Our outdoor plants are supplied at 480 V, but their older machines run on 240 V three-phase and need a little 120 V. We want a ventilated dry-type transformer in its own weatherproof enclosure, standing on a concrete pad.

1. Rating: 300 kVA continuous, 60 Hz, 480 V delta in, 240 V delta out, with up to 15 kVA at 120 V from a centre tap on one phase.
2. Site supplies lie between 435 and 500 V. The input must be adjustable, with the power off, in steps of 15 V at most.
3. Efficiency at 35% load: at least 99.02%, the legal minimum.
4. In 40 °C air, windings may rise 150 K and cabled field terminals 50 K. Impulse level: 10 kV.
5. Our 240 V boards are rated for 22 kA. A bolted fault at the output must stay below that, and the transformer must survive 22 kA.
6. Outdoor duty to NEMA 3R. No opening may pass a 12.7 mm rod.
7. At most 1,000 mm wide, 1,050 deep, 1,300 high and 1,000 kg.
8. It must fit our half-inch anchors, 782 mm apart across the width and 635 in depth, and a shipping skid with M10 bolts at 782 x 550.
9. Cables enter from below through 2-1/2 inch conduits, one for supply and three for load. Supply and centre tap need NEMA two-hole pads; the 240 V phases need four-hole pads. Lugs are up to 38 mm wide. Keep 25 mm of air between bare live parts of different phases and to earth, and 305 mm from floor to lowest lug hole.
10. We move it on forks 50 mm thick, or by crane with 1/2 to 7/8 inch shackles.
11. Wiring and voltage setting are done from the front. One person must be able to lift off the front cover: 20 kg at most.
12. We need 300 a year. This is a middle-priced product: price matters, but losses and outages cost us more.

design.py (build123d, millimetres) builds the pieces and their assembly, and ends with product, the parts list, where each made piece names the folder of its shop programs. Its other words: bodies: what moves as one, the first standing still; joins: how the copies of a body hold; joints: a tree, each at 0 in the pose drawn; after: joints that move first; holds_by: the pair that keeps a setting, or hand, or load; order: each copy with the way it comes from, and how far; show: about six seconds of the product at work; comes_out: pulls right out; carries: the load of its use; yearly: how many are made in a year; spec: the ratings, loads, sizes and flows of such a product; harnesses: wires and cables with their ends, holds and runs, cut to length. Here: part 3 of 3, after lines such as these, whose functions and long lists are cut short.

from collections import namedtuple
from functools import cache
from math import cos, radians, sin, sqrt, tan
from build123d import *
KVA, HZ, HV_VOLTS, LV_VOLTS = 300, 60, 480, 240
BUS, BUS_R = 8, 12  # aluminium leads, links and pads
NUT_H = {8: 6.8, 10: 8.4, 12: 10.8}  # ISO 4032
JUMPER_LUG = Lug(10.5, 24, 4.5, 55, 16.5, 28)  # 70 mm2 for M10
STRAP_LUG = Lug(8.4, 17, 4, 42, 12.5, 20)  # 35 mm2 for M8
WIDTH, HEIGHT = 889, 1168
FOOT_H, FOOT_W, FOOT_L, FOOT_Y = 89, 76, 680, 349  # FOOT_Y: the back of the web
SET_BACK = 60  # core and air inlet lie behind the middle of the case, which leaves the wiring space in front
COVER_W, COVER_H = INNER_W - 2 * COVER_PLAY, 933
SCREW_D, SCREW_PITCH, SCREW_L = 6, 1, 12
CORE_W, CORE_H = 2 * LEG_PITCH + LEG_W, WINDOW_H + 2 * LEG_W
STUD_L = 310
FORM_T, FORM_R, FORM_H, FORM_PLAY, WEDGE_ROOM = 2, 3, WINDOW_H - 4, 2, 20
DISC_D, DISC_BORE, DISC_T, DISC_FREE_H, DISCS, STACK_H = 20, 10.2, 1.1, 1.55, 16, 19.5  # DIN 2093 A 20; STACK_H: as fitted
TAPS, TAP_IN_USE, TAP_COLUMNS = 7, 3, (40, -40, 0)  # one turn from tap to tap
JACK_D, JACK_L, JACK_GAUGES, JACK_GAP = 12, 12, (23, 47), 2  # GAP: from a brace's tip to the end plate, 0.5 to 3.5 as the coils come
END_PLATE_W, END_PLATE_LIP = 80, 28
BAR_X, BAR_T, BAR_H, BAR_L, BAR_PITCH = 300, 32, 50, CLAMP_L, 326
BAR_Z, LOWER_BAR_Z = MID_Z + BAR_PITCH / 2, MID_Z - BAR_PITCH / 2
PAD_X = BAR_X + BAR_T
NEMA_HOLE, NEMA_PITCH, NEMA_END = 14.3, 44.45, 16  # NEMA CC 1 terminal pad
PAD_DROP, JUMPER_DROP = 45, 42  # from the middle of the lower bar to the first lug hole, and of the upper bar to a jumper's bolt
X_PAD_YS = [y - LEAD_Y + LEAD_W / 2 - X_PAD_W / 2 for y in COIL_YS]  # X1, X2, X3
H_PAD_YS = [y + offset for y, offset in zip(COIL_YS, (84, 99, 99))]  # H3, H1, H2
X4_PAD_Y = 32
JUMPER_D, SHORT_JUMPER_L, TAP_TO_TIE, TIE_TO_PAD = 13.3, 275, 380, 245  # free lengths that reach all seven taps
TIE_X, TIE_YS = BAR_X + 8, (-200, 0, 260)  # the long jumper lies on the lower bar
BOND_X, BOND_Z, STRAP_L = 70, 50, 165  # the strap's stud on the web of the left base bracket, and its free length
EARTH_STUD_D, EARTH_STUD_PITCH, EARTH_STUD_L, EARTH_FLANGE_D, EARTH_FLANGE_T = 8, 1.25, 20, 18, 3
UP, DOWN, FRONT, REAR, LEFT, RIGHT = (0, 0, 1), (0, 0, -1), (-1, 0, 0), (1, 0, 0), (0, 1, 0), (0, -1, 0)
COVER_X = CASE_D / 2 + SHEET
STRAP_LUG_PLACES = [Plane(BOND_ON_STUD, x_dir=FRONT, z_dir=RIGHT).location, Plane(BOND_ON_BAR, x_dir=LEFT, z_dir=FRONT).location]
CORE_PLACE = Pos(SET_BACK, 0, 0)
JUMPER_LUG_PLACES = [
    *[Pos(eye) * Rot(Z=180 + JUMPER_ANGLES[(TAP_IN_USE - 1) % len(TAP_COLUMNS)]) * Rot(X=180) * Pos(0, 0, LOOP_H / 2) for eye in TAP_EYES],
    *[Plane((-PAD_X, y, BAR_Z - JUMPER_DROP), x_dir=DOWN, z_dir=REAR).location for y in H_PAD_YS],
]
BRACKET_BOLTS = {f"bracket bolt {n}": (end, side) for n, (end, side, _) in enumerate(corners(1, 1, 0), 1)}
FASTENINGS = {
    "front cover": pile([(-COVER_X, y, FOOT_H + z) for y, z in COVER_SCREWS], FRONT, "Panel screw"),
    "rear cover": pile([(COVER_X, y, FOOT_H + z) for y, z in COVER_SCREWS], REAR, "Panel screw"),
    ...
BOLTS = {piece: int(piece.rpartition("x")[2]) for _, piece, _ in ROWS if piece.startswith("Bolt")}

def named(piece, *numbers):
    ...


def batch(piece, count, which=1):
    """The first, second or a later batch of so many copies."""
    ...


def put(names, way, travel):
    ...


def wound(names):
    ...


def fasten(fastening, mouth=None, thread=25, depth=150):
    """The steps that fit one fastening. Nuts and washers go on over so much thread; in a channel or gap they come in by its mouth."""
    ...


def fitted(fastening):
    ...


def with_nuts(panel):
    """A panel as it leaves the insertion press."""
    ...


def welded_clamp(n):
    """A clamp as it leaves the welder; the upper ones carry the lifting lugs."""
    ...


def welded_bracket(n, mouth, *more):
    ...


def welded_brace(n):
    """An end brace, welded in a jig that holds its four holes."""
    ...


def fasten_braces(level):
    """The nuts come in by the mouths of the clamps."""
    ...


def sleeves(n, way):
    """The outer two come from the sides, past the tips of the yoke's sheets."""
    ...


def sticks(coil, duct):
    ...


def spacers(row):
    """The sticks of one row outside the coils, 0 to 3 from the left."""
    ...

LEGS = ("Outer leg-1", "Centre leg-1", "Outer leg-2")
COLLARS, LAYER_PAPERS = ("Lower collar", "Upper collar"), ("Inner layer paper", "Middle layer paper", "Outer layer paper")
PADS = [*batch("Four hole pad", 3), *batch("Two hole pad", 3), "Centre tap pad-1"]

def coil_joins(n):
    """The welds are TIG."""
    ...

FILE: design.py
def coil_group(n):
    """One coil."""
    centre_tap = ["Centre tap lead-1"] if n == 2 else []
    start_packer, finish_packer = batch("Lead packer", 2, n)
    secondary = {"group": f"secondary {n}", "steps": [
        {"put": named("Secondary winding", n)},
        put([f"Start lead-{n}", f"Finish lead-{n}", *centre_tap], UP, FORM_H),
        *[{"put": ["Centre tap sleeve-1"], "along": lead} for lead in centre_tap],
        wound(batch("Secondary end filler", 2, n)),
    ]}
    primary = {"group": f"primary {n}", "steps": [
        {"put": named("Primary winding", n)},
        put(named("Primary lead", n), UP, FORM_H),
        wound(named("Primary lead wrap", n)),
        put(batch("Tap loop", TAPS, n), FRONT, 100),
        wound([f"{piece}-{n}" for piece in LAYER_PAPERS]),
        wound([f"{piece}-{n}" for piece in COLLARS]),
        wound(batch("Coil band", 2, n)),
    ]}
    return {"group": f"coil {n}", "steps": [
        {"put": named("Coil form", n)},
        put([*sticks(n, 0), start_packer], UP, FORM_H),
        secondary,
        put([f"@secondary {n}"], UP, FORM_H),
        put([*sticks(n, 1), *sticks(n, 2), finish_packer], DOWN, FORM_H),
        put(named("Barrier", n), DOWN, FORM_H),
        put(sticks(n, 3), DOWN, FORM_H),
        primary,
        put([f"@primary {n}"], DOWN, CORE_H),
        put(sticks(n, 4), DOWN, FORM_H),
    ]}


# The tinned pads are bolted to the bars on the bench. Their leads are welded to their bare tops last, with a chill that keeps the heat from the bar.
TERMINAL_GROUP = {"group": "terminals", "steps": [
    {"put": ["Terminal bar-1"]}, put(PADS, FRONT, 130), put(["Terminal bar-2"], REAR, 50), *fasten("pads")]}
CORE_GROUP = {"group": "core and coils", "steps": [
    {"put": ["Yoke-1"]},
    put(list(LEGS), UP, 150),
    *[step for n, way in ((1, REAR), (2, FRONT))
      for step in (put(named("Yoke insulation", n), way, 50), welded_clamp(n), put([f"@clamp {n}"], way, 50))],
    *sleeves(1, DOWN),
    *fasten("lower clamps"),
    wound(batch("Leg binding", 3)),
    welded_bracket(1, LEFT, put(["Earth stud-1"], RIGHT, 30)),
    put(["@bracket 1"], DOWN, 50),
    welded_bracket(2, RIGHT),
    put(["@bracket 2"], DOWN, 50),
    *[step for bolt, (end, side) in BRACKET_BOLTS.items() for step in (*fasten(bolt, (end, 0, 0))[:2], *fasten(bolt, (0, side, 0))[2:])],
    put(batch("Block shim", 12), UP, 80),
    put(batch("Coil block", 12), UP, 80),
    *[step for n in (1, 2, 3) for step in (coil_group(n), put([f"@coil {n}"], UP, CORE_H))],
    put([*batch("Leg shim", 6), *batch("Leg wedge", 18)], UP, CORE_H),
    put([*batch("Leg packing", 6), *batch("Leg wedge", 18, 2)], UP, CORE_H),
    put([*spacers(1), *spacers(2)], UP, CORE_H),
    *[step for n, way in ((1, LEFT), (2, RIGHT))  # in over the lips of the end plates
      for step in (welded_brace(n), {"put": [f"@brace {n}"], "path": [Vector(UP) * (END_PLATE_LIP + JACK_GAP), Vector(way) * 80]})],
    put([*spacers(0), *spacers(3)], FRONT, 400),
    *fasten_braces("lower"),
    put(["Yoke-2"], UP, 150),
    put(batch("Spring block", 12), UP, 150),
    *fasten("springs"),
    put(["Core earth strip-1", *batch("Yoke insulation", 2, 2)], UP, 150),
    *[step for n in (3, 4) for step in (welded_clamp(n), put([f"@clamp {n}"], UP, 150))],
    *fasten_braces("upper"),  # first down on the coils, and only then tight on the yoke
    *fasten("jack screws"),
    *sleeves(2, UP),
    *fasten("upper clamps"),
    *fasten("core earth"),
    put([*batch("Left arm", 2), *batch("Right arm", 2)], FRONT, 60),
    *fasten("arms"),
    TERMINAL_GROUP,
    put(["@terminals"], FRONT, 130),
    *fasten("terminal bars"),
    put(batch("Delta link", 2), UP, 150),
    put(["Bridge link-1"], UP, 150),
    put(batch("Link brace", 2), FRONT, 130),
    wound(batch("Brace binding", 2)),
    # With the contact faces and earth points masked, core and coils are now impregnated and baked as one. Nothing is plated on them.
    # Before the bake they drain upright, and the gaps over the spring blocks are blown clear.
    put(batch("Jumper lug", 3, 2), DOWN, 150),
    *fasten("jumpers on pads")[:2],
    *fasten("jumpers on pads", DOWN)[2:],
    {"put": batch("Jumper lug", 3), "path": [Vector(LEFT) * 12, Vector(FRONT) * 150]},
    *fasten("taps"),
]}


# ---------------------------------------------------------------- what comes off for service
UNSCREW = 360 * (SCREW_L + 1) / SCREW_PITCH
COVER_DIP, COVER_SWING = 18, 100  # drawn out and down from under the eave, then walked aside
COVER_PULL = round(FOOT_H / sin(radians(COVER_DIP)))  # until it stands on the ground
HOOD_LIFT = 300
PANELS = {"front cover": ["Cover-1"], "rear cover": ["Cover-2"], "hood": ["Hood-1", *batch("Hood baffle", 2)]}


def screws_of(panel):
    """The bodies of a panel's screws, each with its copy."""
    return {f"{panel} screw {k}": copy for k, copy in enumerate(fitted(panel), 1)}


def unscrewed(panel):
    return dict.fromkeys(screws_of(panel), UNSCREW)


def screw_joints(panel):
    places = [place for _, row in FASTENINGS[panel] for place in row]
    return [{"name": name, "type": "screw", "on": "frame", "moves": name, "at": place.position, "axis": Plane(place).z_dir,
             "pitch": SCREW_PITCH, "range": [0, UNSCREW], "comes_out": True} for name, place in zip(screws_of(panel), places)]


def cover_joint(panel, end):
    """A cover has no hinge: once its screws are out, the fitter carries it off."""
    return {"name": panel, "type": "turn-slide", "on": "frame", "moves": panel, "at": [end * COVER_X, COVER_W / 2, FOOT_H],
            "axis": [end * cos(radians(COVER_DIP)), 0, -sin(radians(COVER_DIP))], "about": [0, 0, end],
            "range": {"slide": [0, COVER_PULL], "turn": [0, COVER_SWING]}, "after": {**unscrewed(panel), f"{panel}.slide": COVER_PULL},
            "comes_out": True, "holds_by": "hand"}

# ---------------------------------------------------------------- wiring
# Supply: 480 V, 361 A from outside fuses to H1, H2, H3. Load: 240 V, 722 A from X1, X2, X3; 120 V, 125 A from X4.
# The installer's cables come up through the floor's knockouts to the feet of the pads, and their earth conductors to the ground bar.
# Primary delta, 208 A: H3 - coil A - jumper - H1 - coil B - jumper - H2 - coil C - jumper - H3.
# Secondary delta, 417 A, all welded bar: X3 - bridge - coil A - X1 - link - coil B (X4 halfway) - X2 - link - coil C - X3.
# Earth: core - strip - upper clamps - end braces - lower clamps - base bracket - stud - strap - ground bar - floor pan.
# Its joint faces are masked from the paint. From the floor pan, toothed washers bond the feet, and the serrated screws the panels and hood.
LUGS = {"Jumper lug": (JUMPER_LUG, [CORE_PLACE * place for place in JUMPER_LUG_PLACES]), "Strap lug": (STRAP_LUG, STRAP_LUG_PLACES)}


def lug_end(piece, number, on):
    size, places = LUGS[piece]
    mouth = Plane(places[number - 1] * Pos(size.length, 0, size.barrel_d / 2))
    return {"on": on, "drawn": f"{piece}-{number}", "by": f"ring M{int(size.hole)}", "at": mouth.origin, "out": mouth.x_dir}


def jumper(coil, pad, net, *runs, **holds):
    """From the tap in use on a coil to the H pad of the next one."""
    return {
        "name": f"Jumper {net}",
        "after": fitted("taps")[-1],
        "ends": {"tap": lug_end("Jumper lug", coil, batch("Tap loop", TAPS, coil)[TAP_IN_USE - 1]),
                 "pad": lug_end("Jumper lug", 3 + pad, f"Two hole pad-{pad}")},
        "holds": holds,
        "runs": runs,
        "wires": [[net, "tap.1", "pad.1", "70 mm2 silicone 600 V black", 208]],
    }


# The long jumper's ties are of ETFE, and go round the lower bar between the pads, in the inlet air.
JUMPER_TIES = {name: {"tie": "Terminal bar-2", "at": [SET_BACK - TIE_X, y, LOWER_BAR_Z + (BAR_H + JUMPER_D) / 2], "along": LEFT}
               for name, y in zip(("right", "middle", "left"), TIE_YS)}
LONG_RUN = ["tap", TAP_TO_TIE, "right", TIE_YS[1] - TIE_YS[0], "middle", TIE_YS[2] - TIE_YS[1], "left", TIE_TO_PAD, "pad"]
BONDING_STRAP = {
    "name": "Bonding strap",
    "after": fitted("strap on bar")[-1],
    "ends": {"frame": lug_end("Strap lug", 1, "Earth stud-1"), "bar": lug_end("Strap lug", 2, "Ground bar-1")},
    "runs": [["frame", STRAP_L, "bar"]],
    "wires": [["PE", "frame.1", "bar.1", "35 mm2 flex green-yellow"]],
}


# ---------------------------------------------------------------- product
def made(material, finish, *pieces):
    return {piece: {"folder": piece.lower().replace(" ", "_"), "material": material, "finish": finish} for piece in pieces}


def pad_face(y):
    return [SET_BACK - PAD_X - BUS, y, LOWER_BAR_Z - PAD_DROP - NEMA_PITCH / 2], FRONT


GREY = "#a4aeb1 paint"  # ANSI 61 powder
product = {
    "name": "Ventilated dry-type transformer, 300 kVA, 480 V delta to 240/120 V delta",
    "yearly": 300,
    "pieces": {
        **made("steel DC01", GREY, "Floor pan", "Side panel", "Cover", "Hood", "Hood baffle"),
        **made("mild steel S235", GREY, "Foot", "Fork bar"),
        **made("mild steel S235", "#35332f paint", "Core clamp", "Clamp gusset", "Base bracket", "Bracket rib", "Left arm", "Right arm"),
        **made("structural steel S355", "#35332f paint", "Brace post", "Brace end", "Clamp end plate", "Lifting lug"),
        **made("grain-oriented electrical steel", "#4b4d52 resin", "Yoke", "Outer leg", "Centre leg"),
        **made("aramid paper", "#c9a877 plastic", "Yoke insulation", "Block shim", "Leg shim"),
        **made("filament-wound GRP", "#b9b48a plastic", "Stud sleeve"),
        **made("rubber CR", "black rubber", "Vibration pad"),
        **made("insulation winding", "#d2a85c plastic", "Coil form", "Barrier", "Secondary end filler", *COLLARS, *LAYER_PAPERS, "Primary lead wrap"),
        **made("insulation winding", "#e4e0d2 plastic", "Brace binding", "Leg binding"),
        **made("insulation winding", "#dcb977 plastic", "Coil band"),
        **made("aluminium winding", "#ebdcb0 resin", "Secondary winding", "Primary winding"),
        **made("pultruded GRP", "#e4e0d2 plastic",  # all in the hot zone is pultruded with the sticks' polyester of class 220
               "Duct stick", "Coil block", "Spring block", "Leg wedge", "Leg packing", "Lead packer", "Link brace"),
        **made("GPO-3 laminate", "#c8321e plastic", "Terminal bar"),
        **made("aluminium 1350", "aluminium", "Start lead", "Finish lead", "Primary lead", "Centre tap lead", "Delta link", "Bridge link"),
        **made("aluminium 1350", "tin", "Four hole pad", "Two hole pad", "Centre tap pad"),
        **made("aluminium 6101-T6", "tin", "Tap loop"),
        **made("copper ETP", "tin", "Ground bar", "Core earth strip"),
        "Panel screw": {"bought": "serrated hexagon flange screw DIN 6921 M6x12", "material": "steel", "finish": "zinc steel", "grams": 7,
                        "threads": [{"male": True, "d": SCREW_D, "pitch": SCREW_PITCH, "from": [0, 0, 0], "to": [0, 0, -SCREW_L]}]},
        "Clinch nut": {"bought": f"CLINCH M{SCREW_D}"},
        "Earth stud": {"bought": f"flanged weld stud M{EARTH_STUD_D}x{EARTH_STUD_L}", "material": "stainless steel 304", "finish": "stainless steel",
                       "grams": 13,
                       "threads": [{"male": True, "d": EARTH_STUD_D, "pitch": EARTH_STUD_PITCH,
                                    "from": [0, 0, EARTH_FLANGE_T], "to": [0, 0, EARTH_FLANGE_T + EARTH_STUD_L]}]},
        "Clamp stud": {"bought": f"ROD M12x{STUD_L}"},
        "Jack screw": {"bought": f"ISO4026 M{JACK_D}x{JACK_L}"},
        "Spring stack": {"bought": f"{DISCS} disc springs DIN 2093 A {DISC_D} in series, free height {DISCS * DISC_FREE_H:g}",
                         "material": "spring steel", "finish": "blackened steel", "grams": 2 * DISCS},
        **{piece: {"bought": piece.replace("Bolt", "ISO4017")} for piece in BOLTS},
        **{f"Nut M{size}": {"bought": f"ISO4032 M{size}"} for size in NUT_H},
        **{f"Washer M{size}": {"bought": f"ISO7089 M{size}"} for size in NUT_H},
        "Lock nut M12": {"bought": "ISO7040 M12"},
        "Large washer M8": {"bought": "large washer DIN 9021 M8", "material": "steel", "finish": "zinc steel", "grams": 6},
        "Large washer M10": {"bought": "large washer DIN 9021 M10", "material": "steel", "finish": "zinc steel", "grams": 12},
        "Large washer M12": {"bought": "large washer DIN 9021 M12", "material": "steel", "finish": "zinc steel", "grams": 22},
        "Toothed lock washer M8": {"bought": "toothed lock washer DIN 6798 A M8", "material": "spring steel", "finish": "zinc steel", "grams": 0.7},
        "Conical washer M8": {"bought": "conical spring washer DIN 6796 M8", "material": "spring steel", "finish": "zinc steel", "grams": 3},
        "Conical washer M10": {"bought": "conical spring washer DIN 6796 M10", "material": "spring steel", "finish": "zinc steel", "grams": 6.5},
        "Conical washer M12": {"bought": "conical spring washer DIN 6796 M12", "material": "spring steel", "finish": "zinc steel", "grams": 12},
        "Isolating bush": {"bought": "neoprene shoulder bush for M12, 37 x 20 x 11", "material": "rubber CR", "finish": "black rubber", "grams": 9},
        "Centre tap sleeve": {"bought": "silicone-glass sleeving, class 220, bore 26, 120 long", "material": "glass cloth",
                              "finish": "#e4e0d2 plastic", "grams": 7},
        "Hole plug": {"bought": "snap-in hole plug 19 mm", "material": "PA6", "finish": "#26363d plastic", "grams": 1},
        "Jumper lug": {"bought": "tinned crimp lug DIN 46235 70 mm2 M10", "material": "copper", "finish": "tin", "grams": 58},
        "Strap lug": {"bought": "tinned crimp lug DIN 46235 35 mm2 M8", "material": "copper", "finish": "tin", "grams": 29},
    },
    "bodies": {"frame": ["Floor pan-1"], **PANELS, **{name: [copy] for panel in PANELS for name, copy in screws_of(panel).items()}},
    "joins": [
        *[[baffle, "Hood-1", "weld"] for baffle in batch("Hood baffle", 2)],  # spot welds
        # Clinched: the sheet flows into an undercut of the nut's shank, which is drawn plain
        *[[nut, panel, "press"] for panel in ("Floor pan-1", *batch("Side panel", 2)) for nut in fitted(panel)],
        *[[f"Hole plug-{n}", f"Side panel-{n}", "snap"] for n in (1, 2)],
        ["Earth stud-1", "Base bracket-1", "weld"],  # drawn arc
        *[[gusset, f"Core clamp-{n}", "weld"] for n in (1, 2, 3, 4) for gusset in batch("Clamp gusset", 4, n)],  # MIG, 4 mm fillets
        *[[plate, f"Core clamp-{n}", "weld"] for n in (1, 2, 3, 4) for plate in batch("Clamp end plate", 2, n)],  # MIG, right through from inside
        *[[rib, f"Base bracket-{n}", "weld"] for n in (1, 2) for rib in batch("Bracket rib", 2, n)],  # MIG, 4 mm fillets
        *[[lug, f"Core clamp-{n + 2}", "weld"] for n in (1, 2) for lug in batch("Lifting lug", 2, n)],  # MIG, 4 mm fillets
        *[[post, end, "weld"] for n in (1, 2) for post in batch("Brace post", 2, n) for end in batch("Brace end", 2, n)],  # MIG, all round
        *[[bar, foot, "weld"] for bar in batch("Fork bar", 2) for foot in batch("Foot", 2)],  # MIG, 3 mm fillets
        *[join for n in (1, 2, 3) for join in coil_joins(n)],
        *[[sleeve, steel, "glue"] for n in (1, 2)
          for sleeve, steel in zip(batch("Stud sleeve", 4, n), (*batch("Outer leg", 2), *named("Yoke", n, n)))],
        *[["Centre tap lead-1", end, "weld"] for end in ("Secondary winding-2", "Centre tap pad-1")],
        ["Centre tap sleeve-1", "Centre tap lead-1", "glue"],
        *[[f"Delta link-{n}", lead, "weld"] for n in (1, 2) for lead in (f"Finish lead-{n}", f"Start lead-{n + 1}")],
        *[["Bridge link-1", lead, "weld"] for lead in ("Finish lead-3", "Start lead-1")],
        *[[f"{piece}-{n}", link, "glue"] for piece in ("Link brace", "Brace binding")
          for n in (1, 2) for link in (f"Delta link-{n}", "Bridge link-1")],
    ],
    "joints": [
        *[joint for panel in PANELS for joint in screw_joints(panel)],
        cover_joint("front cover", -1),
        cover_joint("rear cover", 1),
        {"name": "hood", "type": "slide", "on": "frame", "moves": "hood", "at": [0, 0, HEIGHT], "axis": UP,
         "range": [0, HOOD_LIFT], "after": unscrewed("hood"), "comes_out": True, "holds_by": "hand"},
    ],
    "harnesses": [
        jumper(1, 2, "H1", ["tap", SHORT_JUMPER_L, "pad"]),
        jumper(2, 3, "H2", ["tap", SHORT_JUMPER_L, "pad"]),
        jumper(3, 1, "H3", LONG_RUN, **JUMPER_TIES),
        BONDING_STRAP,
    ],
    "order": [
        {"put": ["Floor pan-1"]},
        *fasten("Floor pan-1"),
        {"group": "base", "steps": [{"put": ["Foot-1"]}, put(batch("Fork bar", 2), RIGHT, 30), put(["Foot-2"], RIGHT, 30)]},
        put(["@base"], DOWN, 50),
        *fasten("floor"),
        put(["Ground bar-1", *batch("Vibration pad", 4)], UP, 50),
        *fasten("ground bar"),
        CORE_GROUP,
        put(["@core and coils"], UP, 100),
        *fasten("left hold-downs", LEFT),
        *fasten("right hold-downs", RIGHT),
        put(["Strap lug-1"], RIGHT, 30),
        *fasten("strap on frame"),
        put(["Strap lug-2"], FRONT, 30),
        *fasten("strap on bar"),
        with_nuts("Side panel-1"),
        put(["@Side panel-1 with nuts"], RIGHT, 60),
        with_nuts("Side panel-2"),
        put(["@Side panel-2 with nuts"], LEFT, 60),
        *fasten("sides"),
        put(["Hole plug-1"], RIGHT, 20),
        put(["Hole plug-2"], LEFT, 20),
        put(["Cover-1"], FRONT, 200),
        *fasten("front cover"),
        put(["Cover-2"], REAR, 200),
        *fasten("rear cover"),
        {"group": "hood", "steps": [{"put": ["Hood-1"]}, put(batch("Hood baffle", 2), DOWN, 120)]},
        put(["@hood"], UP, 150),
        *fasten("hood"),
    ],
    "show": [
        {"move": {**unscrewed("front cover"), **unscrewed("rear cover")}, "seconds": 1},
        {"move": {"front cover.slide": COVER_PULL, "rear cover.slide": COVER_PULL}, "seconds": 1.2},
        {"move": {"front cover.turn": COVER_SWING, "rear cover.turn": COVER_SWING}, "seconds": 1.5},
        {"move": unscrewed("hood"), "seconds": 0.8},
        {"move": {"hood": HOOD_LIFT}, "seconds": 1.5},
    ],
    "carries": [{"on": PADS, "newtons": 500}],  # the installer's lugs and cables
    "spec": {
        "size": [917, WIDTH, HEIGHT],
        "grams": 866000,
        "volts": HV_VOLTS, "amps": round(1000 * KVA / (sqrt(3) * HV_VOLTS)), "hz": HZ, "watts": 1000 * KVA,
        "ka": 22,  # what coils and leads are braced for; the impedance holds a bolted three-phase fault to 19, but one to the centre tap reaches 25 to 33 without its reactor
        "bil_kv": 10, "watts_lost": 4700, "cooling": "AN",
        "ip": 24,
        "mates": [
            *[[pad, "NEMA pad 4", *pad_face(y)] for pad, y in zip(batch("Four hole pad", 3), X_PAD_YS)],
            *[[pad, "NEMA pad 2", *pad_face(y)] for pad, y in zip(batch("Two hole pad", 3), H_PAD_YS)],
            ["Centre tap pad-1", "NEMA pad 2", *pad_face(X4_PAD_Y)],
        ],
    },
}
